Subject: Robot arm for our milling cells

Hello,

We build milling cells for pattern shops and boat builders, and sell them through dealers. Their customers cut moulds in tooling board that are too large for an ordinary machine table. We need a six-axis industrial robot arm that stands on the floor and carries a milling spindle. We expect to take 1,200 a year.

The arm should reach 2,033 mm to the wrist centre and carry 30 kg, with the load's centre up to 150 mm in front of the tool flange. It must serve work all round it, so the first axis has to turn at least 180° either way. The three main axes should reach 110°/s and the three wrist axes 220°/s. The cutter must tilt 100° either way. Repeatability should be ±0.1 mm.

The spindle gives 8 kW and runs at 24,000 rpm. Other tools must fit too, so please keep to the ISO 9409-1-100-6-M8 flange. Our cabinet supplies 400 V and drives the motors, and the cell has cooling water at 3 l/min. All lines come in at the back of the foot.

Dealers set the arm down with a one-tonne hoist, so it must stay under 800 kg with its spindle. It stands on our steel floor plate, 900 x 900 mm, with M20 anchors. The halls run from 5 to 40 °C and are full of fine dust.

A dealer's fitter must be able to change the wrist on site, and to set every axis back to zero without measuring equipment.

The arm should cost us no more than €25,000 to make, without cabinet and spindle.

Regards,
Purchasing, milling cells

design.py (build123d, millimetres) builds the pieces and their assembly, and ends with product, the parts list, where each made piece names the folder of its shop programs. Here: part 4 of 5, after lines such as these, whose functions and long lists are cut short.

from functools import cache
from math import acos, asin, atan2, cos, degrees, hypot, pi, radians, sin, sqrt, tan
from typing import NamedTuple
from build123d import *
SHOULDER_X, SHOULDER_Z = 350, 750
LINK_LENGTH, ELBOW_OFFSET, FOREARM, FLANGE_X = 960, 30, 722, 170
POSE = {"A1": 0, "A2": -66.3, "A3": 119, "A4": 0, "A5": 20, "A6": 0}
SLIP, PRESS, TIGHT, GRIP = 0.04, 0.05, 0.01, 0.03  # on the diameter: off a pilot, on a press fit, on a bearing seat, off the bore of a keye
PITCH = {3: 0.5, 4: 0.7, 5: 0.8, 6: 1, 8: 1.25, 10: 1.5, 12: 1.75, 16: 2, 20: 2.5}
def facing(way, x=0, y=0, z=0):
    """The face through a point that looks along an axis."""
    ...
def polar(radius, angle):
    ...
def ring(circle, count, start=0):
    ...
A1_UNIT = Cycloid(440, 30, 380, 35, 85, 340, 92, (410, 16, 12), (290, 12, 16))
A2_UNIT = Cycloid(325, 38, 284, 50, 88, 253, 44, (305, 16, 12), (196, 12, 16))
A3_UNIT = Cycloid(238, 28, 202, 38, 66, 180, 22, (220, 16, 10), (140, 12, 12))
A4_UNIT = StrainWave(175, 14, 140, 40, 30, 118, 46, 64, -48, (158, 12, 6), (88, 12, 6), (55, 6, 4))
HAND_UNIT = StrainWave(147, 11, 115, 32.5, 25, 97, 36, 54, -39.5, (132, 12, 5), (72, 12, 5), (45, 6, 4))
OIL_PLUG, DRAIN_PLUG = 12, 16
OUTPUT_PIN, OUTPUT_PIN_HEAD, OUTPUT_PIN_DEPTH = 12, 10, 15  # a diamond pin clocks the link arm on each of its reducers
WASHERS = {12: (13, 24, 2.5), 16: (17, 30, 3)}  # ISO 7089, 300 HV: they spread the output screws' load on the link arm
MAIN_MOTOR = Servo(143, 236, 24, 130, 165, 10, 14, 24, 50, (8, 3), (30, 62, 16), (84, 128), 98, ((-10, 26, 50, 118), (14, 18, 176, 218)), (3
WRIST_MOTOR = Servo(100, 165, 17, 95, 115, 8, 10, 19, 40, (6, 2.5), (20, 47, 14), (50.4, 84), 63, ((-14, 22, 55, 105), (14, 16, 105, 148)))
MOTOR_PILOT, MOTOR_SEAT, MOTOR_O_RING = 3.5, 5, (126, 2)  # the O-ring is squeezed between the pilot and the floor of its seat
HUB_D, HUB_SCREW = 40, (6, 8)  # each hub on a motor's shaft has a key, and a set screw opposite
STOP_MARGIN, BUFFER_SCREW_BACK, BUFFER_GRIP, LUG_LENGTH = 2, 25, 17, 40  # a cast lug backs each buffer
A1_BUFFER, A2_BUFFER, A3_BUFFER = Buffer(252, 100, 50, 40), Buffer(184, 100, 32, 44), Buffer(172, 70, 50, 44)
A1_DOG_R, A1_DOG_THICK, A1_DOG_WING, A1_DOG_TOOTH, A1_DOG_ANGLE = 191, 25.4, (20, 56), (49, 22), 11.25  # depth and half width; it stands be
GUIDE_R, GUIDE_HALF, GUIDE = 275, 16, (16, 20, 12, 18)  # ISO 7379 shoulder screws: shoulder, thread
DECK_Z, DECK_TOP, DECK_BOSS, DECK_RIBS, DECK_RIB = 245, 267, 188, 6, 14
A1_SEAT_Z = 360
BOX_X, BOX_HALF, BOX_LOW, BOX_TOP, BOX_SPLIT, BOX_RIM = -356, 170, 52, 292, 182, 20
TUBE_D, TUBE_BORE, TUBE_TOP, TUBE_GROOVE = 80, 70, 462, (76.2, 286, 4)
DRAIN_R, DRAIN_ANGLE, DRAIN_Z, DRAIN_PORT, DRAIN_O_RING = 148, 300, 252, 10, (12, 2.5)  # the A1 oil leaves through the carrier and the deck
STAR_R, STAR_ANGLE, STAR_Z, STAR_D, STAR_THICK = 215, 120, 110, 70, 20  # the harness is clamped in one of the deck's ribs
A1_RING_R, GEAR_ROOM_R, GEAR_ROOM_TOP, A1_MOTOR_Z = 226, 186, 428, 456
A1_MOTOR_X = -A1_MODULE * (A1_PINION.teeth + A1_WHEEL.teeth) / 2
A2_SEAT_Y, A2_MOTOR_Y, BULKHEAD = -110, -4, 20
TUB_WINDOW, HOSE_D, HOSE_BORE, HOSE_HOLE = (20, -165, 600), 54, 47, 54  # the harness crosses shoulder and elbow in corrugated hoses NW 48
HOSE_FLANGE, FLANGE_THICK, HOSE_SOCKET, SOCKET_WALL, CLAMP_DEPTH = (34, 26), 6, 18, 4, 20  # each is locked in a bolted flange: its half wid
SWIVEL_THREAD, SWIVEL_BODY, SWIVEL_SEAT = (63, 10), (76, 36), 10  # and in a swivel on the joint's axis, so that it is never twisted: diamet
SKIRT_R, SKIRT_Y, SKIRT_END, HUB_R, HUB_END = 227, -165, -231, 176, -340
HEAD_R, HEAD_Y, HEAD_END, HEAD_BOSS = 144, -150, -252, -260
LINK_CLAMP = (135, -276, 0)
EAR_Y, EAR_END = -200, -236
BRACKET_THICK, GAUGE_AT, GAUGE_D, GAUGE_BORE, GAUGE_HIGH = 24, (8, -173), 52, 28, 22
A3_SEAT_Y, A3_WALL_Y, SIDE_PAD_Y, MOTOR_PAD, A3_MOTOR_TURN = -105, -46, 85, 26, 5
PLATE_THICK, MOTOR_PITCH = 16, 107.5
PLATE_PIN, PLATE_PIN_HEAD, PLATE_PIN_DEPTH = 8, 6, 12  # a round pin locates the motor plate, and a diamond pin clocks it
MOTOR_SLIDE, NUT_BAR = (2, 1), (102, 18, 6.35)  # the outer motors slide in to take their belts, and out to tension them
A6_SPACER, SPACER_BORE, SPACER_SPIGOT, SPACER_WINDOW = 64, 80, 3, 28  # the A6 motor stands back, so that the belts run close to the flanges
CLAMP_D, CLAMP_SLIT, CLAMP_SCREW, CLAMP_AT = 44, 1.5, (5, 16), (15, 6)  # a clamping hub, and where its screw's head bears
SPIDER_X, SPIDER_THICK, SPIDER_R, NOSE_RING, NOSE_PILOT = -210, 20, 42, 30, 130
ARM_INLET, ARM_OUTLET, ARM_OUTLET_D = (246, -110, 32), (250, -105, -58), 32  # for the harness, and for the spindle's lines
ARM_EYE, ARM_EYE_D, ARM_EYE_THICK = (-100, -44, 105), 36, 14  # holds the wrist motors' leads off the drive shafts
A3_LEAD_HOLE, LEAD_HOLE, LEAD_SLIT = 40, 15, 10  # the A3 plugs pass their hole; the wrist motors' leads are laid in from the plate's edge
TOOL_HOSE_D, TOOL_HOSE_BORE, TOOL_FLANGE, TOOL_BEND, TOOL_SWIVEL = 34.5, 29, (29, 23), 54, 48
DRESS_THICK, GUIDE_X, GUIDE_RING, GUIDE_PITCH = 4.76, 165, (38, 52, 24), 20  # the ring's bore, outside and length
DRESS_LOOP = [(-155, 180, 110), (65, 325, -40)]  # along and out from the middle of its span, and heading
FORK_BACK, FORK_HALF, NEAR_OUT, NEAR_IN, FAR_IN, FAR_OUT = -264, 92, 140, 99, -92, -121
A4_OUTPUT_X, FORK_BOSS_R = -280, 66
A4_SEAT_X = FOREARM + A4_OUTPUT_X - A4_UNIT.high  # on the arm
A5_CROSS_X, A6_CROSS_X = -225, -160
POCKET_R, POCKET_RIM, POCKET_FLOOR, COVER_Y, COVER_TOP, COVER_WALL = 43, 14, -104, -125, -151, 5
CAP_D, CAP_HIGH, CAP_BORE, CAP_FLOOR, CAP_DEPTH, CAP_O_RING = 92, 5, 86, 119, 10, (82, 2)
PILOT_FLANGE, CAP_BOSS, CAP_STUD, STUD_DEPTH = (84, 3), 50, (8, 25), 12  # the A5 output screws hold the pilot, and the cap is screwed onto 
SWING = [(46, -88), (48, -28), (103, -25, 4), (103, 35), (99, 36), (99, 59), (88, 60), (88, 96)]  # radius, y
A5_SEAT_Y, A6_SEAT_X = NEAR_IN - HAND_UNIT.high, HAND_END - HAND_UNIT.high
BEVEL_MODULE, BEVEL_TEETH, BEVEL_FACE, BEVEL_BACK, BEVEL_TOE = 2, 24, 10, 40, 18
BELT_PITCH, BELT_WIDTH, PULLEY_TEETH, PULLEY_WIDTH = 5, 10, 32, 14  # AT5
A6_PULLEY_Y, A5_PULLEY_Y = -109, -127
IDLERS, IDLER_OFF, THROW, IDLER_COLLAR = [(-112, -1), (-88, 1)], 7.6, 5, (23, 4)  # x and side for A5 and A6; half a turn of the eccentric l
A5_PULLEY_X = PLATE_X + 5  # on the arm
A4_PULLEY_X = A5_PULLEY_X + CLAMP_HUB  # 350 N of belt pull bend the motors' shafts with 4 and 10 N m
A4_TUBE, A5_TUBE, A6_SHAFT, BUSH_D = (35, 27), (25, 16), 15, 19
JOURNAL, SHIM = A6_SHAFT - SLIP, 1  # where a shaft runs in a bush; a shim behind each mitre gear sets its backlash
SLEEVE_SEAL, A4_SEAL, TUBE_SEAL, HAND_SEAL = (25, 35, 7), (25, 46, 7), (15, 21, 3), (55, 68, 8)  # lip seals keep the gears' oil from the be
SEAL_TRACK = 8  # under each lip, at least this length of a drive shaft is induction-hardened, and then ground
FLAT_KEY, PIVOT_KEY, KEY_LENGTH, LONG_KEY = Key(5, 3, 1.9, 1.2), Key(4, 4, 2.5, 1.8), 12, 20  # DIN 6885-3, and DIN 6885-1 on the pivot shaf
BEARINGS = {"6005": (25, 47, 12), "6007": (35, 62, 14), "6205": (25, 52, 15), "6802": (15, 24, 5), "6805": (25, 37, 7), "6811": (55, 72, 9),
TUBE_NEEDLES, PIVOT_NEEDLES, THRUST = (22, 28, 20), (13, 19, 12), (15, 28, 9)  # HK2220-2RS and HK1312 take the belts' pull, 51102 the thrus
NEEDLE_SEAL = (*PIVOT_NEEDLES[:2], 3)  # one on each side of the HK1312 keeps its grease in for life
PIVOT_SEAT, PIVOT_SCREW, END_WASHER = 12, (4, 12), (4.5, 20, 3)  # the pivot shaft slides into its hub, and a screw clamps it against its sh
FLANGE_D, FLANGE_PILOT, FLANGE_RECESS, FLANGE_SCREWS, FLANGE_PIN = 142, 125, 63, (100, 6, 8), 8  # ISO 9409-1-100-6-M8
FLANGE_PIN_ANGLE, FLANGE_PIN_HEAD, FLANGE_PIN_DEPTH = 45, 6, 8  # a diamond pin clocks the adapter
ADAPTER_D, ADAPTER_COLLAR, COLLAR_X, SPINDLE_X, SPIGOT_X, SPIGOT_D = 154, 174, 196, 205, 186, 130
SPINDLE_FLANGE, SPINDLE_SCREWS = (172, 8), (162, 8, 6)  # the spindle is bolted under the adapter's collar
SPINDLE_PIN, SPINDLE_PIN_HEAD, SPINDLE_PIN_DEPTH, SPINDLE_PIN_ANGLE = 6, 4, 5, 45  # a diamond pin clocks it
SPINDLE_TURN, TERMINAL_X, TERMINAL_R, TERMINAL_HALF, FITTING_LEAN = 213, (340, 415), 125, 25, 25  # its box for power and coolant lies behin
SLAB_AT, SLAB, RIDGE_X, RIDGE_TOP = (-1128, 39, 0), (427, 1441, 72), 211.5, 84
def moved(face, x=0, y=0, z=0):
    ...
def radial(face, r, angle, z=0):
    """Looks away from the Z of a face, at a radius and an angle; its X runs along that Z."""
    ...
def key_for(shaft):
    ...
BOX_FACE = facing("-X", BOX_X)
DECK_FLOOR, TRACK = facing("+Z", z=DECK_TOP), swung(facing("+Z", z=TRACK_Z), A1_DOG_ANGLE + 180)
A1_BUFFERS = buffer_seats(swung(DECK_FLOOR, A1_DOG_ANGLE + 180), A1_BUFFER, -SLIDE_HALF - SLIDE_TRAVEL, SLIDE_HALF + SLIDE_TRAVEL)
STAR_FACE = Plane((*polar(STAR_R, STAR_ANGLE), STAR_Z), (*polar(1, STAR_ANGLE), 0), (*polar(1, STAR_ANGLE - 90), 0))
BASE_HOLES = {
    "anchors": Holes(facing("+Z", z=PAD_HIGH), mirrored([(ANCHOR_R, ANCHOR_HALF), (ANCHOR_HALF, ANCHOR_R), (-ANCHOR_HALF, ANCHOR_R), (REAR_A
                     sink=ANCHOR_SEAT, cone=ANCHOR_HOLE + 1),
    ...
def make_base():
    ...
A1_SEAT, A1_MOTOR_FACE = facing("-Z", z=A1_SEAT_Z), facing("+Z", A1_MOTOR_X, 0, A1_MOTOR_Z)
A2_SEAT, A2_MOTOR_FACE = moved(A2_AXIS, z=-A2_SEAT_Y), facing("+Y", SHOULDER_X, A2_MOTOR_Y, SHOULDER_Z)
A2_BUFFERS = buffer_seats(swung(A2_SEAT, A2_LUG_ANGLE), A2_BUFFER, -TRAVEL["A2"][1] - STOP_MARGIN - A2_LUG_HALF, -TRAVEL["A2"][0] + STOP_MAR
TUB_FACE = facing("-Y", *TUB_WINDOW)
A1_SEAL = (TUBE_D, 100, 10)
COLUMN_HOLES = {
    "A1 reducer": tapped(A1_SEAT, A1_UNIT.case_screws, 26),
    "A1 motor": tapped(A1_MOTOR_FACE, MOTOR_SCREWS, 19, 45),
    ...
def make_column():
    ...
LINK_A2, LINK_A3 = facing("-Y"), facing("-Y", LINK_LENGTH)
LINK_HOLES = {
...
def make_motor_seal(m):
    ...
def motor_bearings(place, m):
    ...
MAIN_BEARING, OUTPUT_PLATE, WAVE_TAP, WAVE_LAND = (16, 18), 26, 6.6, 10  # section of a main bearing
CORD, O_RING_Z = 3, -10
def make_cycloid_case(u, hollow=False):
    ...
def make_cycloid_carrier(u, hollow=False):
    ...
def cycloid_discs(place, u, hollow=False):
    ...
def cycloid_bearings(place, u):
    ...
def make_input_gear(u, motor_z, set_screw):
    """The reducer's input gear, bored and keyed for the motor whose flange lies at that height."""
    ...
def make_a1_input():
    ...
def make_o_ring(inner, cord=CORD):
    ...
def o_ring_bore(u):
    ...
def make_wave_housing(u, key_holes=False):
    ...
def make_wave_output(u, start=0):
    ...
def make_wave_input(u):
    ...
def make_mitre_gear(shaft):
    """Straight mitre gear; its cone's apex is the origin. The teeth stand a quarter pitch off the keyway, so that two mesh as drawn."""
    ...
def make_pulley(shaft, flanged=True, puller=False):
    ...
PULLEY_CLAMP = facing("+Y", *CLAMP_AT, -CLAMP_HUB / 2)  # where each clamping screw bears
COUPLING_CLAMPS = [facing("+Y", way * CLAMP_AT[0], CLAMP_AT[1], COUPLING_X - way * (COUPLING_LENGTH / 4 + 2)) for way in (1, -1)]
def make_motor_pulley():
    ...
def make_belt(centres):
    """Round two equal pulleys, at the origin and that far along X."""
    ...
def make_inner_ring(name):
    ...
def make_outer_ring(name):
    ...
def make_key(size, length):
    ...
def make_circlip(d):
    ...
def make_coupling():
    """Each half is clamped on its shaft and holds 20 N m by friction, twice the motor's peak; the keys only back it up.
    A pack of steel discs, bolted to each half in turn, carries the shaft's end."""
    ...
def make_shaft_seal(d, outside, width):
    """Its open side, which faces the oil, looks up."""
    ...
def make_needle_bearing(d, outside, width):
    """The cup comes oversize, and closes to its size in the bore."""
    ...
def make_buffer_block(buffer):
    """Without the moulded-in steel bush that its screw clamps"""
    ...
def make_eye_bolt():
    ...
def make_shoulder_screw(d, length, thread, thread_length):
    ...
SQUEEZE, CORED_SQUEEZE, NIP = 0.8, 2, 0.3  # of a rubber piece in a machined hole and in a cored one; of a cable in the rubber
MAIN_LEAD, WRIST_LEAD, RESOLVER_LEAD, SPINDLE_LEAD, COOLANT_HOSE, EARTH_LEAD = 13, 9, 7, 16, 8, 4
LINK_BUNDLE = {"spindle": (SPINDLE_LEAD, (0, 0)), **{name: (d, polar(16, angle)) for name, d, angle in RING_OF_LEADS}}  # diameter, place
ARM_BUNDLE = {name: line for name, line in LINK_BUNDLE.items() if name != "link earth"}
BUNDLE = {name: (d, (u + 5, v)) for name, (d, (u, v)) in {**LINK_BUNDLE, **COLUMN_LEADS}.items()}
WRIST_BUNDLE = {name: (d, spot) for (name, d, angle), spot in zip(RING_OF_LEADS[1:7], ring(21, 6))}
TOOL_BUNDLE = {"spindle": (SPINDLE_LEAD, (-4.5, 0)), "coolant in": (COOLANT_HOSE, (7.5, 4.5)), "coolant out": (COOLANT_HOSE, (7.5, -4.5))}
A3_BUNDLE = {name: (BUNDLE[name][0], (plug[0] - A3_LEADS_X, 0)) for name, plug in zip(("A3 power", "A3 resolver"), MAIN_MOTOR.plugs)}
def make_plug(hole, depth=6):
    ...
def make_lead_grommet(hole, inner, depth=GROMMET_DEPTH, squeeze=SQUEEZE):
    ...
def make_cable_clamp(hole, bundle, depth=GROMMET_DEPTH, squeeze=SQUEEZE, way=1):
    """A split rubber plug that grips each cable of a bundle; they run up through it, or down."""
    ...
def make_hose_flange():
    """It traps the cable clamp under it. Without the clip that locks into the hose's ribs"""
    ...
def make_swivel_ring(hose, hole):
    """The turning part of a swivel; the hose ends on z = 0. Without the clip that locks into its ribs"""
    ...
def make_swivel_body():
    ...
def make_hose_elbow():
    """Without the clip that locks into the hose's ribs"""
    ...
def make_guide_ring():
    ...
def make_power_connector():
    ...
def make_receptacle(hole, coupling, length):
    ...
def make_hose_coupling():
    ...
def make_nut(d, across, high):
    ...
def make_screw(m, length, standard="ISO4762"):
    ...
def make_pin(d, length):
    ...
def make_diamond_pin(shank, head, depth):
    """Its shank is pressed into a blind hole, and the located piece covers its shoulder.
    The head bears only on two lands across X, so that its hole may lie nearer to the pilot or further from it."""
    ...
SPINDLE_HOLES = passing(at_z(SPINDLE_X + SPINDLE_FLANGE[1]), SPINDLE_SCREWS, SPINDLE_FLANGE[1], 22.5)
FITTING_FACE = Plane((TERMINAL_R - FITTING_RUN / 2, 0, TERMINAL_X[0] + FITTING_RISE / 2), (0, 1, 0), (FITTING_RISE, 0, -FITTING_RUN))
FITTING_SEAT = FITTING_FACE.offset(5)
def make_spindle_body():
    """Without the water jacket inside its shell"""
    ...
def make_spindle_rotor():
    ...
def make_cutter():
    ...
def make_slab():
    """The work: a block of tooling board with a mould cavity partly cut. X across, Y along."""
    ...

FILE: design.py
# ================================================================ where the links stand
ROBOT = Rot(0, 0, 180)
LINK = ROBOT * Pos(SHOULDER_X, 0, SHOULDER_Z) * Rot(0, POSE["A2"], 0)
ARM = LINK * Pos(LINK_LENGTH, 0, 0) * Rot(0, POSE["A3"], 0) * Pos(0, 0, ELBOW_OFFSET)
WRIST = ARM * Pos(FOREARM, 0, 0)
HAND = WRIST * Rot(0, POSE["A5"], 0)
on = lambda frame, face: frame * face.location
up = lambda place, z: place * Pos(0, 0, z)
keyed = lambda x=0, z=0, way=1: Plane((x, 0, z), (0, 0, -1), (way, 0, 0))  # along the arm, with the keys below

A2_MOTOR = Plane(A2_MOTOR_FACE.origin, -A2_MOTOR_FACE.x_dir, A2_MOTOR_FACE.z_dir)  # plugs up
PANEL, BOARD_LID = on(ROBOT, moved(BOX_FACE, 0, -BOX_LOW - PANEL_HALF, GASKET)), on(ROBOT, moved(BOX_FACE, 0, -BOX_SPLIT - LID[1], GASKET))
MOTOR_PLATE = on(ARM, REAR_FACE)
MAIN_MOTORS = [on(ROBOT, A1_MOTOR_FACE), on(ROBOT, A2_MOTOR), on(ARM, A3_MOTOR)]
REAR_MOTORS = [up(on(MOTOR_PLATE, WRIST_MOTORS[k]), back) for k, back in ((0, 0), (2, 0), (1, A6_SPACER))]  # A4, A5, A6
A1_CASE, A2_CASE, A3_CASE = on(ROBOT, A1_SEAT), on(ROBOT, A2_SEAT), on(ARM, A3_SEAT)
A2_CARRIER, A3_CARRIER = on(LINK, moved(LINK_A2, z=-A2_SEAT_Y)), on(LINK, moved(LINK_A3, z=-A3_SEAT_Y))
A2_GEAR, A3_GEAR = [on(frame, Plane(seat.origin, motor.x_dir, seat.z_dir)) for frame, seat, motor in ((ROBOT, A2_SEAT, A2_MOTOR), (ARM, A3_SEAT, A3_MOTOR))]
A1_DOG = on(ROBOT, radial(Plane.XY, A1_DOG_R, A1_DOG_ANGLE, A1_SEAT_Z - A1_UNIT.thick))
A1_PINION_PLACE = ROBOT * Pos(A1_MOTOR_X, 0, 0)
SHOULDER_CAP, ELBOW_CAP = on(LINK, LINK_HOLES["shoulder cap"].face), on(LINK, LINK_HOLES["elbow cap"].face)
SWIVELS = [up(cap, SHEET + SWIVEL_SEAT) for cap in (SHOULDER_CAP, ELBOW_CAP)]
DRESS_BRACKET = on(ARM, ARM_SEATS["outlet"].face)
GAUGE_BRACKET = on(LINK, moved(LINK_A3, z=-EAR_Y - BRACKET_THICK))

GAUGE = on(GAUGE_BRACKET, BRACKET_SEAT.face)
ARM_AXIS, HAND_AXIS, SHAFTS = on(ARM, ALONG), on(HAND, ALONG), on(ARM, keyed())
A4_HUB, A5_HUB = on(ARM, keyed(z=MOTOR_PITCH)), on(ARM, keyed(z=-MOTOR_PITCH))
A5_CROSS, A6_CROSS, PIVOT = CROSS_AXES = [on(WRIST, facing("-Y", x)) for x in SLEEVE_XS]
SPINDLE_PLACE = HAND_AXIS * Rot(0, 0, SPINDLE_TURN)
SPINDLE_SWIVEL = on(SPINDLE_PLACE, FITTING_SEAT)
NEAR_PIVOT, A6_INPUT = on(WRIST, facing("+Y")), HAND_AXIS * Rot(0, 0, -POSE["A5"])
A4_CASE, A5_CASE, A6_CASE = up(ARM_AXIS, A4_SEAT_X), on(HAND, A5_SEAT), on(HAND, A6_SEAT)
SLEEVES = [on(WRIST, facing("+Y", x, POCKET_FLOOR)) for x in SLEEVE_XS]
SLEEVE_BEARINGS = [up(sleeve, z) for sleeve, x in zip(SLEEVES, SLEEVE_XS) for z in (0, SLEEVE_LENGTH - BEARINGS["6805"][2]) if x or z]
BALL_BEARINGS = {"6005": SLEEVES[2], "6007": on(ARM, facing("+X", SPIDER_X)), "6205": on(WRIST, facing("+X", A4_OUTPUT_X)),
                 "6802": on(WRIST, facing("+X", A6_TIP_X)), "6811": on(HAND, facing("+Y", y=SWING[0][1]))}
BUSHES = [up(SHAFTS, A5_BEVEL_X - BUSH_Z - BUSH_SETBACK - BUSH_LENGTH), up(PIVOT, BUSH_Z)]
SEAL_TRACKS = {shaft: (z + (seal[2] - SEAL_TRACK) / 2, z + (seal[2] + SEAL_TRACK) / 2) for shaft, seal, z in (  # along each shaft: from, to
    ("A5 tube", A4_SEAL, A5_BEARING_X - WAVE_LAND), ("A6 shaft", TUBE_SEAL, A5_BEVEL_X - BUSH_Z), ("cross shaft", SLEEVE_SEAL, CROSS_CLIP_Z - SHIM + SEAL_SETBACK), ("pivot shaft", TUBE_SEAL, BEVEL_TOE))}
MITRES = [on(WRIST, keyed(A5_CROSS_X, way=-1)), A5_CROSS, A6_CROSS, PIVOT, A6_INPUT]
CROSS_CLIPS = [(place, CROSS_CLIP_Z) for place in CROSS_AXES]
NUT_BARS = [on(MOTOR_PLATE, moved(face, 0, side * MOTOR_SCREW_PITCH / 2, -PLATE_THICK - NUT_BAR[2])) for face in BELT_MOTORS for side in (-1, 1)]
TURNED_OVER = Rot(180, 0, 0)
MOTOR_PULLEYS = [up(A4_HUB, A4_PULLEY_X), up(A5_HUB, A5_PULLEY_X + PULLEY_WIDTH) * TURNED_OVER]
ECCENTRICS = [on(WRIST, moved(FORK_FAR, x, side * IDLER_OFF, SHEET + lift)) * Rot(0, 0, 90 * side) for (x, side), lift in zip(IDLERS, (IDLER_LIFT, 0))]  # as they stand before the belts are tensioned
IDLER_PLACES = [up(place, IDLER_COLLAR[1]) for place in ECCENTRICS]
HUBS = [(A1_PINION_PLACE, "A1 pinion"), (A2_GEAR, "A2 input gear"), (A3_GEAR, "A3 input gear")]
KEYED = [("A4 tube", SHAFTS), ("A5 tube", SHAFTS), ("A6 shaft", SHAFTS), ("A5 cross shaft", A5_CROSS), ("A6 cross shaft", A6_CROSS), ("A6 cross shaft", PIVOT),
         ("pivot shaft", PIVOT), ("A6 input shaft", A6_INPUT)]
KEY_SIZES = {"Key": (FLAT_KEY, KEY_LENGTH), "Long key": (FLAT_KEY, LONG_KEY), "Pivot pulley key": (PIVOT_KEY, KEY_LENGTH), "Pivot hub key": (PIVOT_KEY, LONG_KEY)}
KEYS = {name: [place * Pos(d / 2 - key_for(d).sunk, 0, z) for shaft, place in KEYED for d, z, length in KEYSEATS[shaft] if (key_for(d), length) == size] for name, size in KEY_SIZES.items()}


def heads(place, holes):
    """Where the screws bear that pass through these holes."""
    return [on(place, moved(holes.face, *spot, -holes.sink[1] if holes.sink else 0)) for spot in holes.spots]


def over(place, holes, thick):
    """Where the screws bear that go into these tapped holes through a piece that thick."""
    return [on(place, moved(holes.face, *spot, thick)) for spot in holes.spots]


def named(group, kind):
    return [holes for name, holes in group.items() if name.startswith(kind)]


LOCK_WASHERS = {6: (6.4, 11, 0.7), 8: (8.4, 15, 0.8)}  # DIN 6798 A; their seats are masked from the paint
EARTH_POINTS = heads(LINK, LINK_HOLES["earth"]) + heads(ROBOT, BASE_HOLES["earth"])
EARTH_BOLT, EARTH_NUT = PANEL * Pos(*EARTH_AT), 6.8
OIL_HOLES = [(ROBOT, COLUMN_HOLES["A1 oil"]), (ROBOT, COLUMN_HOLES["A2 oil"]), *[(ARM, holes) for holes in named(ARM_HOLES, "oil")], (WRIST, FORK_HOLES["oil"]), *[(HAND, holes) for holes in named(SWING_HOLES, "oil")]]
SCREWS = {  # thread, length, places. All but the earth screws go in with thread-locking compound, which is not listed as a join
    "A1 case screw": (12, 50, over(ROBOT, COLUMN_HOLES["A1 reducer"], A1_UNIT.thick)[1:-1]),
    "A1 dog screw": (12, 70, heads(A1_DOG, A1_DOG_HOLES)),
    "Buffer screw": (8, 30, over(ROBOT, BASE_HOLES["buffers"], BUFFER_GRIP) + over(ROBOT, COLUMN_HOLES["buffers"], BUFFER_GRIP) + over(ARM, ARM_HOLES["buffers"], BUFFER_GRIP)),
    "A1 output screw": (16, 50, heads(ROBOT, BASE_HOLES["reducer"])),
    "A1 wheel screw": (6, 25, heads(ROBOT, TURNED_HOLES["A1 wheel"][0])),
    "A2 case screw": (12, 60, over(ROBOT, COLUMN_HOLES["A2 reducer"], A2_UNIT.thick)),
    "A2 output screw": (16, 55, [up(place, WASHERS[16][2]) for place in heads(LINK, LINK_HOLES["A2 output"])]),
    "A3 case screw": (10, 45, over(ARM, ARM_HOLES["A3 reducer"], A3_UNIT.thick)),
    "A3 output screw": (12, 45, [up(place, WASHERS[12][2]) for place in heads(LINK, LINK_HOLES["A3 output"])]),
    "Main motor screw": (10, 30, [up(motor * Pos(*spot), MAIN_MOTOR.flange) for motor in MAIN_MOTORS for spot in ring(MAIN_MOTOR.screw_circle, 4, 45)]),
    "Hub screw": (*HUB_SCREW, [on(place, moved(HUB_HOLES[name].face, z=HUB_SCREW[1] + 1 - HUB_HOLES[name].depth)) for place, name in HUBS], "ISO4026"),
    "Link earth screw": (6, 12, [up(EARTH_POINTS[0], LOCK_WASHERS[6][2])]),
    "Base earth screw": (6, 12, [up(EARTH_POINTS[1], LOCK_WASHERS[6][2])]),
    "A5 idler screw": (5, 45, heads(ECCENTRICS[0], TURNED_HOLES["eccentric"][0])),
    "A6 idler screw": (5, 25, heads(ECCENTRICS[1], TURNED_HOLES["eccentric"][0])),
    "Panel screw": (6, 12, over(ROBOT, BASE_HOLES["connector plate"], GASKET + SHEET)),
    "Connector screw": (4, 12, [PANEL * Pos(*spot, SHEET + 4) for spot in POWER_SCREWS]),
    "Earth bolt": (8, 25, [up(EARTH_BOLT, SHEET + LOCK_WASHERS[8][2])]),
    "Board screw": (3, 6, over(BOARD_LID, LID_HOLES["board"], BOARD_THICK)),
    "Board cover screw": (6, 25, heads(BOARD_LID, LID_HOLES["screws"])),
    "Cap screw": (6, 12, over(LINK, LINK_HOLES["shoulder cap"], SHEET) + over(LINK, LINK_HOLES["elbow cap"], SHEET)),
    "Hose flange screw": (5, 16, over(ROBOT, COLUMN_HOLES["hose"], FLANGE_THICK) + over(ARM, ARM_HOLES["inlet flange"], FLANGE_THICK)),
    "Dress screw": (5, 20, over(ARM, ARM_HOLES["outlet elbow"], DRESS_THICK + FLANGE_THICK) + heads(up(DRESS_BRACKET, DRESS_THICK), GUIDE_HOLES)),
    "Bracket screw": (6, 40, heads(LINK, LINK_HOLES["bracket"])),
    "Hood screw": (10, 180, heads(ARM, ARM_HOLES["hood"])),
    "Plate screw": (8, 30, heads(MOTOR_PLATE, PLATE_HOLES["screws"])),
    "Wrist motor screw": (8, 90, over(MOTOR_PLATE, PLATE_HOLES["A6 motor"], A6_SPACER + WRIST_MOTOR.flange)),
    "Clamp screw": (*CLAMP_SCREW, [on(place, PULLEY_CLAMP) for place in MOTOR_PULLEYS] + [on(SHAFTS, seat) for seat in COUPLING_CLAMPS]),
    "Pivot screw": (*PIVOT_SCREW, [up(NEAR_PIVOT, A5_HUB_Y + END_WASHER[2])]),
    "Cap stud": (*CAP_STUD, [up(NEAR_PIVOT, PILOT_Y - STUD_DEPTH + CAP_STUD[1])], "ISO4026"),
    "Belt motor screw": (8, 35, [place for slots in SCREW_SLOTS for place in over(MOTOR_PLATE, slots, WRIST_MOTOR.flange)]),
    "Neck screw": (8, 80, heads(ARM_AXIS, TURNED_HOLES["wrist neck"][1])),
    "A4 case screw": (6, 25, over(ARM_AXIS, TURNED_HOLES["wrist neck"][0], A4_UNIT.thick)),
    "A4 hub screw": (4, 12, heads(SHAFTS, TURNED_HOLES["A4 input hub"][0])),
    "Fork screw": (6, 30, heads(WRIST, FORK_HOLES["A4 output"])),
    "A5 case screw": (5, 20, over(HAND, SWING_HOLES["A5 unit"], HAND_UNIT.thick)),
    "A5 output screw": (5, 30, over(WRIST, FORK_HOLES["A5 output"], PILOT_FLANGE[1])),
    "A6 case screw": (5, 20, over(HAND, SWING_HOLES["A6 unit"], HAND_UNIT.thick)),
    "Retainer screw": (4, 8, over(WRIST, FORK_HOLES["retainer"], SHEET)),
    "Belt cover screw": (5, 16, heads(WRIST, COVER_HOLES)),
    "Flange screw": (5, 16, heads(HAND_AXIS, TURNED_HOLES["tool flange"][0])),
    "Adapter screw": (8, 16, heads(HAND_AXIS, TURNED_HOLES["spindle adapter"][0])),
    "Spindle screw": (SPINDLE_SCREWS[2], 16, heads(SPINDLE_PLACE, SPINDLE_HOLES)),
    "A5 hub screw": (4, 12, heads(NEAR_PIVOT, TURNED_HOLES["A5 input hub"][0]), "ISO10642"),
    "A6 hub screw": (4, 12, heads(A6_INPUT, TURNED_HOLES["A6 input shaft"][0]), "ISO10642"),
    "Drain plug": (DRAIN_PLUG, DRAIN_PLUG, over(ROBOT, BASE_HOLES["drain"], -2), "ISO4026"),
    "Oil plug": (OIL_PLUG, OIL_PLUG, [place for frame, holes in OIL_HOLES for place in heads(frame, holes)], "ISO4026")}


def screws(name):
    thread, length, places, *standard = SCREWS[name]
    return [place * make_screw(thread, length, *standard) for place in places]


# ================================================================ the way of the harness
X, Y, Z = Vector(1, 0, 0), Vector(0, 1, 0), Vector(0, 0, 1)


class Station(NamedTuple):
    """A place on a cable's way. A bundle is squeezed along the link arm's Y where `flat` is under 1."""
    body: str
    at: Vector
    heading: Vector
    flat: float = 1
    across: Vector = X


def stations(body, frame, *rows):
    return [Station(body, (frame * Pos(*p)).position, (frame * Pos(*Vector(heading).normalized())).position - frame.position, *flat) for p, heading, *flat in rows]


def untwisted(path, across):
    """Carries a bundle's cross-section along its way."""
    result = []
    for here, before in zip(path, path[:1] + path):
        across = across - (before.heading + here.heading) * (across.dot(here.heading) / (1 + before.heading.dot(here.heading)))
        result.append(here._replace(across=across))
    return result


def section(station):
    return Plane(station.at, station.across, station.heading).location


def bundled(path, u, v):
    """A cable's way at its place in a bundle."""
    shifts = [station.across * u + station.heading.cross(station.across) * v for station in path]
    return [station._replace(at=station.at + Vector(shift.X / station.flat, shift.Y * station.flat, shift.Z / station.flat)) for station, shift in zip(path, shifts)]


def clockwise(r, angle, centre=(0, 0)):
    return Vector(*centre, STAR_Z) + Vector(*polar(r, angle)), Vector(*polar(1, angle - 90))


def arched(start, end):
    """A hose leaves one place along -Y and enters another along +Y, in bends of three diameters' radius or more."""
    side = Vector(end.X - start.X, 0, end.Z - start.Z)
    r, toward = max(3 * HOSE_D, side.length / 2), side.normalized()
    swing, straight = acos(side.length / 2 / r), SWIVEL_BODY[1] - SWIVEL_SEAT
    centre = Vector(start.X, end.Y - straight - 2 * r * sin(swing), start.Z) + toward * r
    arch = [(centre - toward * r * cos(a) - Y * r * sin(a), toward * sin(a) - Y * cos(a)) for a in [(pi + swing) * k / 6 for k in range(7)]]
    return [(start, -Y), *arch, *[(end - Y * straight, Y)] * (swing > 0), (end, Y)]


def slack(start, end):
    """The free loop of the dress pack between two stations, on the side of the spindle's box."""
    out = (ARM_AXIS * Pos(*polar(1, SPINDLE_TURN))).position - ARM_AXIS.position
    return [Station(start.body, (start.at + end.at) / 2 + start.heading * along + out * far, start.heading * cos(radians(angle)) + out * sin(radians(angle))) for along, far, angle in DRESS_LOOP]


# From the cable star the harness lies loose round the foot and rises through the tube: 1.4 m take the twist of A1, 130 degrees a metre.
# It is clamped again in the tub's wall, in the link arm and in the arm's inlet: 0.9 m take the twist of A2 and 1.7 m that of A3, under 100 degrees a metre.
# The hose at the elbow swings outside the link arm over all of A3's travel.
LOOP = (stations("base", on(ROBOT, STAR_FACE), ((0, 0, -STAR_THICK), Z), ((0, 0, STAR_THICK / 2), Z))
        + stations("base", ROBOT, *[clockwise(200, angle) for angle in (60, 0, -60)], *[clockwise(80, angle, polar(120, -60)) for angle in (-126, -192)], ((0, 0, STAR_Z + 90), Z), ((0, 0, DECK_Z + 25), Z))
        + stations("column", ROBOT, ((0, 0, TUBE_TOP + 10), Z)))
INTO_TUB_WALL = stations("column", ROBOT, (Vector(TUB_WINDOW) + Y * 40, -Y), (TUB_WINDOW, -Y))
SHOULDER_ARCH = arched(Vector(TUB_WINDOW) - Y * FLANGE_THICK, Vector(SHOULDER_X, HUB_END - SHEET - SWIVEL_SEAT, SHOULDER_Z))
SHOULDER_HOSE = stations("column", ROBOT, *SHOULDER_ARCH[:-2]) + stations("shoulder swivel", ROBOT, *SHOULDER_ARCH[-2:])
IN_LINK = stations("link arm", LINK, ((70, LINK_CLAMP[1], 0), X), (LINK_CLAMP, X), ((400, -280, 0), X), ((660, -254, 0), (1, 0.15, 0)), ((850, -221, 0), (1, 0.05, 0), 0.6), ((900, -221, 0), (1, -0.1, 0), 0.6),
                   ((LINK_LENGTH, HEAD_BOSS - SWIVEL_SEAT, 0), -Y))
ELBOW_ARCH = arched(Vector(0, HEAD_BOSS - SHEET - SWIVEL_SEAT, -ELBOW_OFFSET), Vector(ARM_INLET) - Y * FLANGE_THICK)
ELBOW_HOSE = stations("elbow swivel", ARM, ELBOW_ARCH[0]) + stations("arm", ARM, *ELBOW_ARCH[1:])
IN_ARM = stations("arm", ARM, (Vector(ARM_INLET) + Y * CLAMP_DEPTH, Y), ((185, -32, 48), (-1, 0.05, 0.25)))
TRUNK = untwisted(LOOP + INTO_TUB_WALL + SHOULDER_HOSE + IN_LINK + ELBOW_HOSE[1:] + IN_ARM, Z)
AT_TUB_CLAMP, AT_LINK_CLAMP = TRUNK[len(LOOP) + 1], TRUNK[len(LOOP + INTO_TUB_WALL + SHOULDER_HOSE) + 1]
EYE = untwisted(stations("arm", ARM, ((70, -26, 76), (-1, 0, 0.22)), ((-40, -38, 104), (-1, -0.1, 0.1)), (Vector(ARM_EYE) + X * ARM_EYE_THICK, -X), (ARM_EYE, -X)), Y)
GUIDED = stations("arm", up(DRESS_BRACKET, DRESS_THICK + TOOL_BEND), ((TOOL_BEND, 0, 0), X), ((GUIDE_X + GUIDE_RING[2] / 2, 0, 0), X))
INTO_SPINDLE = stations("flange", SPINDLE_SWIVEL, ((0, 0, HOSE_SOCKET + 5), -Z), ((0, 0, 0), -Z))
TOOL_HOSE = GUIDED + slack(GUIDED[-1], INTO_SPINDLE[0]) + INTO_SPINDLE
ROUND_SHAFTS = stations("arm", ARM, ((248, -10, 50), Y), ((248, 44, -4), -Z), ((ARM_OUTLET[0], -10, ARM_OUTLET[2]), -Y))  # from the inlet to the outlet
TOOL_WAY = untwisted(ROUND_SHAFTS + stations("arm", DRESS_BRACKET, ((0, 0, DRESS_THICK), Z)) + TOOL_HOSE[:-1] + stations("flange", on(SPINDLE_PLACE, FITTING_FACE), ((0, 0, 0), -Z)), Z)


if __name__ == "__main__":
    assembly = Compound(children=[
        ROBOT * make_base(),  # Base-1
        ROBOT * make_cable_tube(),  # Cable tube-1
        up(ROBOT, TUBE_GROOVE[1] + TUBE_GROOVE[2] / 2) * make_o_ring(round(TUBE_GROOVE[0])),  # Tube O-ring-1
        on(ROBOT, BOX_FACE) * make_box_gasket(),  # Box gasket-1
        *[on(ROBOT, face) * make_lead_grommet(TUBE_BORE, TUBE_BORE - 4) for face in (facing("-Z", z=DECK_Z), at_z(TUBE_TOP))],  # Tube bush
        section(TRUNK[1]) * make_cable_clamp(STAR_D, BUNDLE, STAR_THICK, CORED_SQUEEZE),  # Cable star-1
        up(heads(ROBOT, BASE_HOLES["oil port"])[0], BASE_HOLES["oil port"].sink[1] / 2) * make_o_ring(*DRAIN_O_RING),  # Drain O-ring-1
        on(ROBOT, TRACK) * make_a1_slide(),  # A1 stop slide-1
        *[place * make_shoulder_screw(*GUIDE) for place in heads(ROBOT, BASE_HOLES["guides"])],  # Guide screw
        *[on(ROBOT, seat) * make_buffer_block(A1_BUFFER) for seat in A1_BUFFERS],  # A1 buffer
        PANEL * make_connector_plate(),  # Connector plate-1
        up(PANEL, SHEET) * make_power_connector(),  # Motor connector-1
        PANEL * Pos(*SPINDLE_SOCKET, SHEET) * make_receptacle(SOCKET_HOLE, 40, 30),  # Receptacle-1
        PANEL * Pos(*SPINDLE_SOCKET, -5) * make_nut(SOCKET_HOLE, 46, 5),  # Receptacle nut-1
        PANEL * Pos(*DATA_SOCKET, SHEET) * make_receptacle(SMALL_HOLE, 12, 16),  # Data receptacle-1
        *[PANEL * Pos(*spot, SHEET) * make_hose_coupling() for spot in COOLANT_PORTS],  # Coolant coupling
        *[PANEL * Pos(*spot, -4) * make_nut(SMALL_HOLE, 19, 4) for spot in (DATA_SOCKET, *COOLANT_PORTS)],  # Panel nut
        *[PANEL * Pos(*spot, -3.2) * make_nut(4, 7, 3.2) for spot in POWER_SCREWS],  # Connector nut
        *[up(EARTH_BOLT, z) * make_ring(*LOCK_WASHERS[8][:2], 0, LOCK_WASHERS[8][2]) for z in (SHEET, -LOCK_WASHERS[8][2])],  # Earth bolt washer
        *[up(EARTH_BOLT, -LOCK_WASHERS[8][2] - k * EARTH_NUT) * make_nut(8, 13, EARTH_NUT) for k in (1, 2)],  # Earth nut
        BOARD_LID * make_board_cover(),  # Board cover-1
        on(BOARD_LID, LID_HOLES["board"].face) * make_resolver_board(),  # Resolver board-1
        ROBOT * make_column(),  # Column-1
        *[place * make_eye_bolt() for place in heads(ROBOT, COLUMN_HOLES["eye bolts"])],  # Eye bolt
        A1_CASE * make_cycloid_case(A1_UNIT, True),  # A1 reducer case-1
        A1_CASE * make_cycloid_carrier(A1_UNIT, True),  # A1 reducer carrier-1
        *cycloid_bearings(A1_CASE, A1_UNIT),  # A1 main bearing
        *cycloid_discs(A1_CASE, A1_UNIT, True),  # A1 cycloid disc
        A1_CASE * make_a1_input(),  # A1 reducer input-1
        up(A1_CASE, O_RING_Z) * make_o_ring(o_ring_bore(A1_UNIT)),  # A1 O-ring-1
        A1_DOG * make_a1_dog(),  # A1 stop dog-1
        ROBOT * make_a1_wheel(),  # A1 wheel-1
        A1_PINION_PLACE * make_a1_pinion(),  # A1 pinion-1
        up(ROBOT, A1_MOTOR_Z) * TURNED_OVER * make_shaft_seal(*A1_SEAL),  # A1 shaft seal-1

        *[up(place, -(MOTOR_PILOT + MOTOR_SEAT) / 2) * make_o_ring(*MOTOR_O_RING) for place in MAIN_MOTORS[:2]],  # Motor O-ring
        *[place * make_motor_case(MAIN_MOTOR) for place in MAIN_MOTORS],  # Main motor case
        *[place * make_motor_cover(MAIN_MOTOR) for place in MAIN_MOTORS[::2]],  # Main motor cover
        MAIN_MOTORS[1] * make_motor_cover(MAIN_MOTOR),  # A2 motor cover-1
        *[place * make_motor_stator(MAIN_MOTOR) for place in MAIN_MOTORS],  # Main motor stator
        *[place * make_motor_rotor(MAIN_MOTOR) for place in MAIN_MOTORS],  # Main motor rotor
        *[place * make_motor_brake(MAIN_MOTOR) for place in MAIN_MOTORS],  # Main motor brake
        *[place * make_motor_resolver(MAIN_MOTOR) for place in MAIN_MOTORS],  # Main motor resolver
        *[bearing for place in MAIN_MOTORS for bearing in motor_bearings(place, MAIN_MOTOR)],  # Main motor bearing
        *[up(place, 1) * TURNED_OVER * make_motor_seal(MAIN_MOTOR) for place in MAIN_MOTORS],  # Main motor seal
        A2_CASE * make_cycloid_case(A2_UNIT),  # A2 reducer case-1
        A2_CARRIER * make_cycloid_carrier(A2_UNIT),  # A2 reducer carrier-1
        *cycloid_bearings(A2_CASE, A2_UNIT),  # A2 main bearing
        *cycloid_discs(A2_CARRIER, A2_UNIT),  # A2 cycloid disc
        A2_GEAR * make_input_gear(A2_UNIT, A2_SEAT_Y - A2_MOTOR_Y, HUB_HOLES["A2 input gear"]),  # A2 input gear-1
        up(A2_CASE, O_RING_Z) * make_o_ring(o_ring_bore(A2_UNIT)),  # A2 O-ring-1
        *[on(ROBOT, seat) * make_buffer_block(A2_BUFFER) for seat in A2_BUFFERS],  # A2 buffer
        section(AT_TUB_CLAMP) * make_cable_clamp(HOSE_HOLE, LINK_BUNDLE, CLAMP_DEPTH),  # Column grommet-1
        *[place * make_hose_flange() for place in (on(ROBOT, TUB_FACE), on(ARM, ARM_SEATS["inlet"].face))],  # Hose flange
        LINK * make_link_arm(),  # Link arm-1
        *[over(LINK, LINK_HOLES[name], -OUTPUT_PIN_DEPTH)[0] * make_diamond_pin(OUTPUT_PIN, OUTPUT_PIN_HEAD, OUTPUT_PIN_DEPTH) for name in ("A2 pin", "A3 pin")],  # Output pin
        *[place * make_ring(*WASHERS[16][:2], 0, WASHERS[16][2]) for place in heads(LINK, LINK_HOLES["A2 output"])],  # A2 washer
        *[place * make_ring(*WASHERS[12][:2], 0, WASHERS[12][2]) for place in heads(LINK, LINK_HOLES["A3 output"])],  # A3 washer
        *[place * make_ring(*LOCK_WASHERS[6][:2], 0, LOCK_WASHERS[6][2]) for place in EARTH_POINTS],  # Earth washer
        SHOULDER_CAP * make_shoulder_cap(),  # Shoulder cap-1
        *[up(place, -SWIVEL_SEAT) * make_swivel_body() for place in SWIVELS],  # Swivel body
        *[place * make_swivel_ring(HOSE_D, HOSE_BORE + 3) for place in SWIVELS],  # Swivel ring
        *[up(cap, -6) * make_nut(SWIVEL_THREAD[0], 70, 6) for cap in (SHOULDER_CAP, ELBOW_CAP)],  # Swivel nut
        section(AT_LINK_CLAMP) * TURNED_OVER * make_cable_clamp(HOSE_HOLE, ARM_BUNDLE, CLAMP_DEPTH, CORED_SQUEEZE, -1),  # Link clamp-1
        ELBOW_CAP * make_elbow_cap(),  # Elbow cap-1
        GAUGE_BRACKET * make_gauge_bracket(),  # Gauge bracket-1
        GAUGE * make_gauge(),  # Gauge holder-1
        up(GAUGE, GAUGE_HIGH - 2) * make_plug(GAUGE_BORE),  # Gauge plug-1
        ARM * make_arm(),  # Arm-1
        ARM * make_hood(),  # Hood-1
        *[on(ARM, seat) * make_buffer_block(A3_BUFFER) for seat in A3_BUFFERS],  # A3 buffer
        A3_CASE * make_cycloid_case(A3_UNIT),  # A3 reducer case-1
        A3_CARRIER * make_cycloid_carrier(A3_UNIT),  # A3 reducer carrier-1
        *cycloid_bearings(A3_CASE, A3_UNIT),  # A3 main bearing
        *cycloid_discs(A3_CARRIER, A3_UNIT),  # A3 cycloid disc
        A3_GEAR * make_input_gear(A3_UNIT, A3_SEAT_Y - SIDE_PAD_Y, HUB_HOLES["A3 input gear"]),  # A3 input gear-1
        up(A3_CASE, O_RING_Z) * make_o_ring(o_ring_bore(A3_UNIT)),  # A3 O-ring-1
        up(on(ARM, ARM_SEATS["A3 seal"].face), -A3_SEAL[2]) * make_shaft_seal(*A3_SEAL),  # A3 shaft seal-1
        up(section(TRUNK[-2]), -CLAMP_DEPTH) * TURNED_OVER * make_cable_clamp(HOSE_HOLE, ARM_BUNDLE, CLAMP_DEPTH, way=-1),  # Inlet grommet-1
        up(section(TOOL_WAY[len(ROUND_SHAFTS)]), -DRESS_THICK) * make_cable_clamp(ARM_OUTLET_D, TOOL_BUNDLE, CLAMP_DEPTH),  # Outlet grommet-1
        DRESS_BRACKET * make_dress_bracket(),  # Dress bracket-1
        up(DRESS_BRACKET, DRESS_THICK) * make_hose_elbow(),  # Hose elbow-1
        up(DRESS_BRACKET, DRESS_THICK) * make_guide_ring(),  # Guide ring-1
        *[DRESS_BRACKET * Pos(*spot, -4.7) * make_nut(5, 8, 4.7) for spot in GUIDE_HOLES.spots],  # Guide nut
        section(EYE[-1]) * make_cable_clamp(ARM_EYE_D, WRIST_BUNDLE, ARM_EYE_THICK, CORED_SQUEEZE),  # Lead clamp-1
        on(ARM, ARM_SEATS["A3 leads"].face) * make_cable_clamp(A3_LEAD_HOLE, A3_BUNDLE),  # A3 lead grommet-1
        *[place * make_lead_grommet(LEAD_HOLE, WRIST_LEAD - NIP, PLATE_THICK) for place in heads(MOTOR_PLATE, PLATE_HOLES["leads"])[::2]],  # Lead grommet
        *[place * make_lead_grommet(LEAD_HOLE, RESOLVER_LEAD - NIP, PLATE_THICK) for place in heads(MOTOR_PLATE, PLATE_HOLES["leads"])[1::2]],  # Resolver lead grommet
        up(MOTOR_PLATE, PLATE_THICK) * make_motor_spacer(),  # Motor spacer-1
        on(up(MOTOR_PLATE, PLATE_THICK), SPACER_SEATS["window"].face) * make_plug(SPACER_WINDOW),  # Window plug-1
        *[place * make_nut_bar() for place in NUT_BARS],  # Nut bar
        MOTOR_PLATE * make_motor_plate(),  # Motor plate-1
        MOTOR_PLATE * Pos(*PLATE_PINS[0], -PLATE_PIN_DEPTH) * make_pin(PLATE_PIN, 2 * PLATE_PIN_DEPTH),  # Plate pin-1
        MOTOR_PLATE * Pos(*PLATE_PINS[1], -PLATE_PIN_DEPTH) * Rot(0, 0, 90) * make_diamond_pin(PLATE_PIN, PLATE_PIN_HEAD, PLATE_PIN_DEPTH),  # Plate diamond pin-1
        *[place * make_motor_case(WRIST_MOTOR) for place in REAR_MOTORS],  # Wrist motor case
        *[place * make_motor_cover(WRIST_MOTOR) for place in REAR_MOTORS],  # Wrist motor cover
        *[place * make_motor_stator(WRIST_MOTOR) for place in REAR_MOTORS],  # Wrist motor stator
        *[place * make_motor_rotor(WRIST_MOTOR) for place in REAR_MOTORS],  # Wrist motor rotor
        *[place * make_motor_brake(WRIST_MOTOR) for place in REAR_MOTORS],  # Wrist motor brake
        *[place * make_motor_resolver(WRIST_MOTOR) for place in REAR_MOTORS],  # Wrist motor resolver
        *[bearing for place in REAR_MOTORS for bearing in motor_bearings(place, WRIST_MOTOR)],  # Wrist motor bearing
        *[place * make_motor_pulley() for place in MOTOR_PULLEYS],  # Motor pulley
        SHAFTS * make_coupling(),  # Coupling-1
        SHAFTS * make_a4_tube(),  # A4 tube-1
        SHAFTS * make_a5_tube(),  # A5 tube-1
        SHAFTS * make_a6_shaft(),  # A6 shaft-1
        SHAFTS * make_a4_input_hub(),  # A4 input hub-1
        up(SHAFTS, A4_PULLEY_X) * make_needle_bearing(*TUBE_NEEDLES),  # Tube needle bearing-1
        up(PIVOT, PIVOT_NEEDLES_Z) * make_needle_bearing(*PIVOT_NEEDLES),  # Pivot needle bearing-1
        *[place * make_shaft_seal(*NEEDLE_SEAL) for place in (up(PIVOT, PIVOT_NEEDLES_Z - NEEDLE_SEAL[2]), up(PIVOT, PIVOT_NEEDLES_Z + PIVOT_NEEDLES[2] + NEEDLE_SEAL[2]) * TURNED_OVER)],  # Needle seal
        up(SHAFTS, THRUST_X) * make_ring(*THRUST[:2], 0, THRUST[2]),  # Thrust bearing-1
        SHAFTS * make_thrust_spacer(),  # Thrust spacer-1
        *[place * make_ring(A6_SHAFT + PLAY, BUSH_D + PRESS, 0, BUSH_LENGTH) for place in BUSHES],  # Shaft bush
        *[place * make_shaft_seal(*TUBE_SEAL) for place in (up(SHAFTS, A5_BEVEL_X - BUSH_Z), up(PIVOT, BUSH_Z) * TURNED_OVER)],  # Tube seal
        up(A6_CROSS, BUSH_Z) * TURNED_OVER * make_plug(BUSH_D),  # Shaft plug-1
        up(A4_CASE, A4_UNIT.high - WAVE_LAND) * make_shaft_seal(*A4_SEAL),  # A4 shaft seal-1
        *[up(place, SLEEVE_SEAL_Z) * make_shaft_seal(*SLEEVE_SEAL) for place in SLEEVES],  # Sleeve seal
        up(BALL_BEARINGS["6811"], BEARINGS["6811"][2] + 1) * make_shaft_seal(*HAND_SEAL),  # Hand seal-1
        *[up(place, z) * make_ring(A5_TUBE[0] + PLAY, A5_TUBE[0] + 4, -SHIM, 0) for place, z in [(mitre, BEVEL_BACK) for mitre in MITRES] + CROSS_CLIPS],  # Gear shim
        up(SHAFTS, SPIDER_X - SHIM) * make_ring(A4_TUBE[0] + PLAY, A4_TUBE[0] + 7, 0, SHIM),  # Pulley shim-1
        *[place * make_key(*KEY_SIZES["Key"]) for place in KEYS["Key"]],  # Key
        *[place * make_key(*KEY_SIZES["Long key"]) for place in KEYS["Long key"]],  # Long key
        *[place * make_key(*KEY_SIZES["Pivot pulley key"]) for place in KEYS["Pivot pulley key"]],  # Pivot pulley key
        *[place * make_key(*KEY_SIZES["Pivot hub key"]) for place in KEYS["Pivot hub key"]],  # Pivot hub key
        up(SHAFTS, A4_PULLEY_X) * make_pulley(A4_TUBE[0], False, True),  # Pulley 35-1
        up(SHAFTS, A5_PULLEY_X) * make_pulley(TUBE_NEEDLES[0], False, True),  # Pulley 22-1
        up(PIVOT, -A6_PULLEY_Y) * make_pulley(A5_TUBE[0]),  # Pulley 25-1
        up(PIVOT, -A5_PULLEY_Y) * make_pulley(PIVOT_SEAT),  # Pulley 12-1
        *[up(place, -y) * make_pulley(A5_TUBE[0], False) for place, y in ((A5_CROSS, A5_PULLEY_Y), (A6_CROSS, A6_PULLEY_Y))],  # Plain pulley 25
        up(ECCENTRICS[0], -IDLER_LIFT) * Pos(THROW, 0) * make_idler_spacer(),  # Idler spacer-1
        *[place * make_eccentric() for place in ECCENTRICS],  # Eccentric
        *[place * make_inner_ring("63804") for place in IDLER_PLACES],  # 63804 inner
        *[place * make_outer_ring("63804") for place in IDLER_PLACES],  # 63804 outer
        *[up(SHAFTS, x) * Rot(0, 0, turn) * make_belt(MOTOR_PITCH) for x, turn in ((A4_PULLEY_X, 180), (A5_PULLEY_X, 0))],  # Motor belt
        up(A5_CROSS, -A5_PULLEY_Y) * make_belt(-A5_CROSS_X),  # A5 belt-1
        up(A6_CROSS, -A6_PULLEY_Y) * make_belt(-A6_CROSS_X),  # A6 belt-1
        *[up(SHAFTS, x) * make_circlip(A4_TUBE[0]) for x in (A4_BEARING_X, A4_HUB_X - CIRCLIPS[35][2])],  # Circlip 35
        *[up(place, z) * make_circlip(A5_TUBE[0]) for place, z in ((A5_CROSS, PULLEY_WIDTH - A5_PULLEY_Y), (A6_CROSS, PULLEY_WIDTH - A6_PULLEY_Y), (PIVOT, PULLEY_WIDTH - A6_PULLEY_Y), (SHAFTS, A5_BEARING_X - CIRCLIPS[25][2]), *CROSS_CLIPS)],  # Circlip 25
        up(SHAFTS, A6_GEAR_X - CIRCLIPS[15][2]) * make_circlip(A6_SHAFT),  # Circlip 15-1
        up(PIVOT, PULLEY_WIDTH - A5_PULLEY_Y) * make_circlip(PIVOT_SEAT),  # Circlip 12-1
        BALL_BEARINGS["6005"] * make_inner_ring("6005"),  # 6005 inner-1
        BALL_BEARINGS["6005"] * make_outer_ring("6005"),  # 6005 outer-1
        BALL_BEARINGS["6007"] * make_inner_ring("6007"),  # 6007 inner-1
        BALL_BEARINGS["6007"] * make_outer_ring("6007"),  # 6007 outer-1
        BALL_BEARINGS["6205"] * make_inner_ring("6205"),  # 6205 inner-1
        BALL_BEARINGS["6205"] * make_outer_ring("6205"),  # 6205 outer-1
        BALL_BEARINGS["6802"] * make_inner_ring("6802"),  # 6802 inner-1
        BALL_BEARINGS["6802"] * make_outer_ring("6802"),  # 6802 outer-1
        BALL_BEARINGS["6811"] * make_inner_ring("6811"),  # 6811 inner-1
        BALL_BEARINGS["6811"] * make_outer_ring("6811"),  # 6811 outer-1
        *[place * make_inner_ring("6805") for place in SLEEVE_BEARINGS],  # 6805 inner
        *[place * make_outer_ring("6805") for place in SLEEVE_BEARINGS],  # 6805 outer
        ARM_AXIS * make_wrist_neck(),  # Wrist neck-1
        A4_CASE * make_wave_housing(A4_UNIT, True),  # A4 unit housing-1
        A4_CASE * make_wave_output(A4_UNIT, 15),  # A4 unit output-1
        up(SHAFTS, A4_SEAT_X) * make_wave_input(A4_UNIT),  # A4 wave generator-1
        WRIST * make_fork(),  # Fork-1
        *[on(WRIST, moved(FORK_HOLES["A4 output"].face, *spot, -3.5)) * make_plug(FORK_HOLES["A4 output"].sink[0]) for spot in FORK_HOLES["A4 output"].spots],  # Fork plug
        *[place * make_bearing_sleeve() for place in SLEEVES[:2]],  # Bearing sleeve
        SLEEVES[2] * make_pivot_sleeve(),  # Pivot sleeve-1
        A5_CROSS * make_a5_cross_shaft(),  # A5 cross shaft-1
        *[place * make_a6_cross_shaft() for place in (A6_CROSS, PIVOT)],  # A6 cross shaft
        PIVOT * make_pivot_shaft(),  # Pivot shaft-1
        *[place * make_mitre_gear(A5_TUBE[0]) for place in MITRES],  # Mitre gear 25
        on(WRIST, keyed(A6_CROSS_X, way=-1)) * make_mitre_gear(A6_SHAFT),  # Mitre gear 15-1
        on(WRIST, FORK_FAR) * make_retainer(),  # Retainer-1
        on(WRIST, COVER_FACE) * make_gasket(),  # Gasket-1
        WRIST * make_belt_cover(),  # Belt cover-1
        NEAR_PIVOT * make_a5_pilot(),  # A5 pilot-1
        NEAR_PIVOT * make_pivot_cap(),  # Pivot cap-1
        up(NEAR_PIVOT, CAP_GROOVE[1] + CAP_GROOVE[2] / 2) * make_o_ring(*CAP_O_RING),  # Cap O-ring-1
        HAND * make_swing_housing(),  # Swing housing-1
        *[place * make_wave_housing(HAND_UNIT) for place in (A5_CASE, A6_CASE)],  # Hand unit housing
        *[place * make_wave_output(HAND_UNIT) for place in (up(NEAR_PIVOT, A5_SEAT_Y), A6_CASE)],  # Hand unit output
        *[place * make_wave_input(HAND_UNIT) for place in (up(NEAR_PIVOT, A5_SEAT_Y), up(A6_INPUT, A6_SEAT_X))],  # Hand wave generator
        NEAR_PIVOT * make_a5_input_hub(),  # A5 input hub-1
        up(NEAR_PIVOT, A5_HUB_Y) * make_ring(*END_WASHER[:2], 0, END_WASHER[2]),  # End washer-1
        up(NEAR_PIVOT, NEAR_IN - WAVE_LAND - 1) * make_plug(HAND_UNIT.bore),  # Oil cap-1
        A6_INPUT * make_a6_input_shaft(),  # A6 input shaft-1
        HAND_AXIS * make_tool_flange(),  # Tool flange-1
        HAND_AXIS * Pos(*FLANGE_PIN_AT, FLANGE_X - FLANGE_PIN_DEPTH) * Rot(0, 0, FLANGE_PIN_ANGLE) * make_diamond_pin(FLANGE_PIN, FLANGE_PIN_HEAD, FLANGE_PIN_DEPTH),  # Flange pin-1
        HAND_AXIS * make_spindle_adapter(),  # Spindle adapter-1
        SPINDLE_PLACE * Pos(*SPINDLE_PIN_AT, SPINDLE_X - SPINDLE_PIN_DEPTH) * Rot(0, 0, SPINDLE_PIN_ANGLE) * make_diamond_pin(SPINDLE_PIN, SPINDLE_PIN_HEAD, SPINDLE_PIN_DEPTH),  # Spindle pin-1

        SPINDLE_PLACE * make_spindle_body(),  # Spindle body-1
        SPINDLE_SWIVEL * make_swivel_ring(TOOL_HOSE_D, TOOL_HOSE_BORE),  # Spindle swivel-1
        HAND_AXIS * make_spindle_rotor(),  # Spindle rotor-1
        HAND_AXIS * make_cutter(),  # Cutter-1
        Pos(*SLAB_AT) * make_slab(),  # Workpiece-1
        *screws("A1 case screw"),  # A1 case screw
        *screws("A1 dog screw"),  # A1 dog screw
        *screws("Buffer screw"),  # Buffer screw
        *screws("A1 output screw"),  # A1 output screw
        *screws("A1 wheel screw"),  # A1 wheel screw
        *screws("A2 case screw"),  # A2 case screw
        *screws("A2 output screw"),  # A2 output screw
        *screws("A3 case screw"),  # A3 case screw
        *screws("A3 output screw"),  # A3 output screw
        *screws("Main motor screw"),  # Main motor screw
        *screws("Hub screw"),  # Hub screw
        *screws("Link earth screw"),  # Link earth screw
        *screws("Base earth screw"),  # Base earth screw
        *screws("A5 idler screw"),  # A5 idler screw
        *screws("A6 idler screw"),  # A6 idler screw
        *screws("Panel screw"),  # Panel screw
        *screws("Connector screw"),  # Connector screw
        *screws("Earth bolt"),  # Earth bolt
        *screws("Board screw"),  # Board screw
        *screws("Board cover screw"),  # Board cover screw
        *screws("Cap screw"),  # Cap screw
        *screws("Hose flange screw"),  # Hose flange screw
        *screws("Dress screw"),  # Dress screw
        *screws("Bracket screw"),  # Bracket screw
        *screws("Hood screw"),  # Hood screw
        *screws("Plate screw"),  # Plate screw
        *screws("Wrist motor screw"),  # Wrist motor screw
        *screws("Clamp screw"),  # Clamp screw
        *screws("Pivot screw"),  # Pivot screw
        *screws("Cap stud"),  # Cap stud
        *screws("Belt motor screw"),  # Belt motor screw
        *screws("Neck screw"),  # Neck screw
        *screws("A4 case screw"),  # A4 case screw
        *screws("A4 hub screw"),  # A4 hub screw
        *screws("Fork screw"),  # Fork screw
        *screws("A5 case screw"),  # A5 case screw
        *screws("A5 output screw"),  # A5 output screw
        *screws("A6 case screw"),  # A6 case screw
        *screws("Retainer screw"),  # Retainer screw
        *screws("Belt cover screw"),  # Belt cover screw
        *screws("Flange screw"),  # Flange screw
        *screws("Adapter screw"),  # Adapter screw
        *screws("A5 hub screw"),  # A5 hub screw
        *screws("A6 hub screw"),  # A6 hub screw
        *screws("Spindle screw"),  # Spindle screw
        *screws("Drain plug"),  # Drain plug
        *screws("Oil plug"),  # Oil plug
    ])

    def copies(name, *numbers):
        return [f"{name}-{k}" for k in numbers or range(1, len(SCREWS[name][2]) + 1)]

    def one(*names):
        return [f"{name}-1" for name in names]

    def point(frame, *p):
        return [round(v, 3) for v in (frame * Pos(*p)).position]

    def way(frame, *p):
        return [round(v, 6) for v in (frame * Pos(*p)).position - frame.position]

    def made(material, finish, folder=None):
        return {"material": material, "finish": finish, "folder": folder}

    def bought(name, grams, finish="steel", material="steel", **more):
        return {"bought": name, "grams": grams, "finish": finish, "material": material, **more}

    def threads(z, spec, depth, start=0):
        return [{"male": False, "d": spec[2], "pitch": PITCH[spec[2]], "from": [*spot, z], "to": [*spot, z - depth]} for spot in ring(*spec[:2], start)]

    def hub_thread(name):
        hole = HUB_HOLES[name]
        return [{"male": False, "d": hole.d, "pitch": PITCH[hole.d], "from": list(hole.face.origin), "to": list(hole.face.offset(1 - hole.depth).origin)}]

    def clamp_thread(seat):
        return {"male": False, "d": CLAMP_SCREW[0], "pitch": PITCH[CLAMP_SCREW[0]], "from": list(seat.offset(-CLAMP_AT[1] - CLAMP_SLIT / 2).origin), "to": list(seat.offset(-CLAMP_SCREW[1] - 3).origin)}

    def panel_thread(male, d, end):
        return [{"male": male, "d": d, "pitch": 1.5, "from": [0, 0, 0], "to": [0, 0, end]}]

    def motor_pieces(kind, name, grams):
        parts = zip(("case", "cover", "stator", "rotor", "brake", "resolver", "bearing"), ("black paint", "black paint", "copper", "steel", "blackened steel", "copper", "steel"), grams)
        return {f"{kind} motor {part}": bought(name, mass, finish, "aluminium" if "paint" in finish else "steel") for part, finish, mass in parts}

    def cycloid_pieces(axis, u, name, grams, gear="input gear", **more):
        return {f"{axis} reducer case": bought(name, grams[0], "blackened steel"),
                f"{axis} reducer carrier": bought(name, grams[1], threads=threads(u.high, u.output_screws, OUTPUT_PLATE - 2, 15)),
                f"{axis} main bearing": bought(name, grams[2]), f"{axis} cycloid disc": bought(name, grams[3]), f"{axis} {gear}": bought(name, grams[4], **more),
                f"{axis} O-ring": {"bought": f"ORING {o_ring_bore(u)}x{CORD}", "material": "rubber NBR", "finish": "black rubber"}}

    def wave_pieces(kind, u, name, grams, start=0):
        return {f"{kind} unit housing": bought(name, grams[0], "blackened steel"),
                f"{kind} unit output": bought(name, grams[1], threads=threads(u.high, u.output_screws, 2 * u.output_screws[2], start)),
                f"{kind} wave generator": bought(name, grams[2], threads=threads(u.input_z, u.input_screws, -WAVE_TAP))}

    ORANGE, STEEL, ALUMINIUM = "#c4601a paint", "steel C45", "aluminium 6061-T6"
    CAST = "aluminium A356"  # the foundry heat-treats the castings to T6 before they are milled
    MAIN_SERVO = "AC servomotor 400 V 3.9 kW, 20 N m, 50 N m peak, with resolver, 24 V brake and oil-tight shaft seal"
    WRIST_SERVO = "AC servomotor 400 V 1.1 kW, 3 N m, 9 N m peak, with resolver and 24 V brake"
    SPINDLE = "water-cooled spindle motor 400 V 8 kW, 24000 rpm, with flange, thermistor, hose swivel and shrink-fit holder 12"
    SWIVEL = "swivel holder for corrugated hose NW 48, thread M63 x 1.5"
    pieces = {
        "Base": made("ductile iron", ORANGE),
        **{name: made(CAST, ORANGE) for name in ("Column", "Link arm", "Arm", "Hood", "Fork", "Swing housing", "Belt cover", "Board cover")},
        **{name: made(ALUMINIUM, ORANGE) for name in ("Motor plate", "Wrist neck", "Pivot cap", "Spindle adapter")},
        **{name: made("steel DC01", ORANGE) for name in ("Connector plate", "Shoulder cap", "Elbow cap")},
        "Dress bracket": made("structural steel S355", ORANGE),
        **{name: made(STEEL, "steel") for name in ("Cable tube", "A4 tube", "A5 tube", "A6 shaft", "A4 input hub", "A5 input hub", "A6 input shaft",
                                                  "Bearing sleeve", "Pivot sleeve", "A5 cross shaft", "A6 cross shaft", "Pivot shaft", "Eccentric", "Idler spacer", "Thrust spacer", "A5 pilot")},
        **{name: made("structural steel S355", "zinc steel") for name in ("A1 stop dog", "A1 stop slide", "Nut bar")},
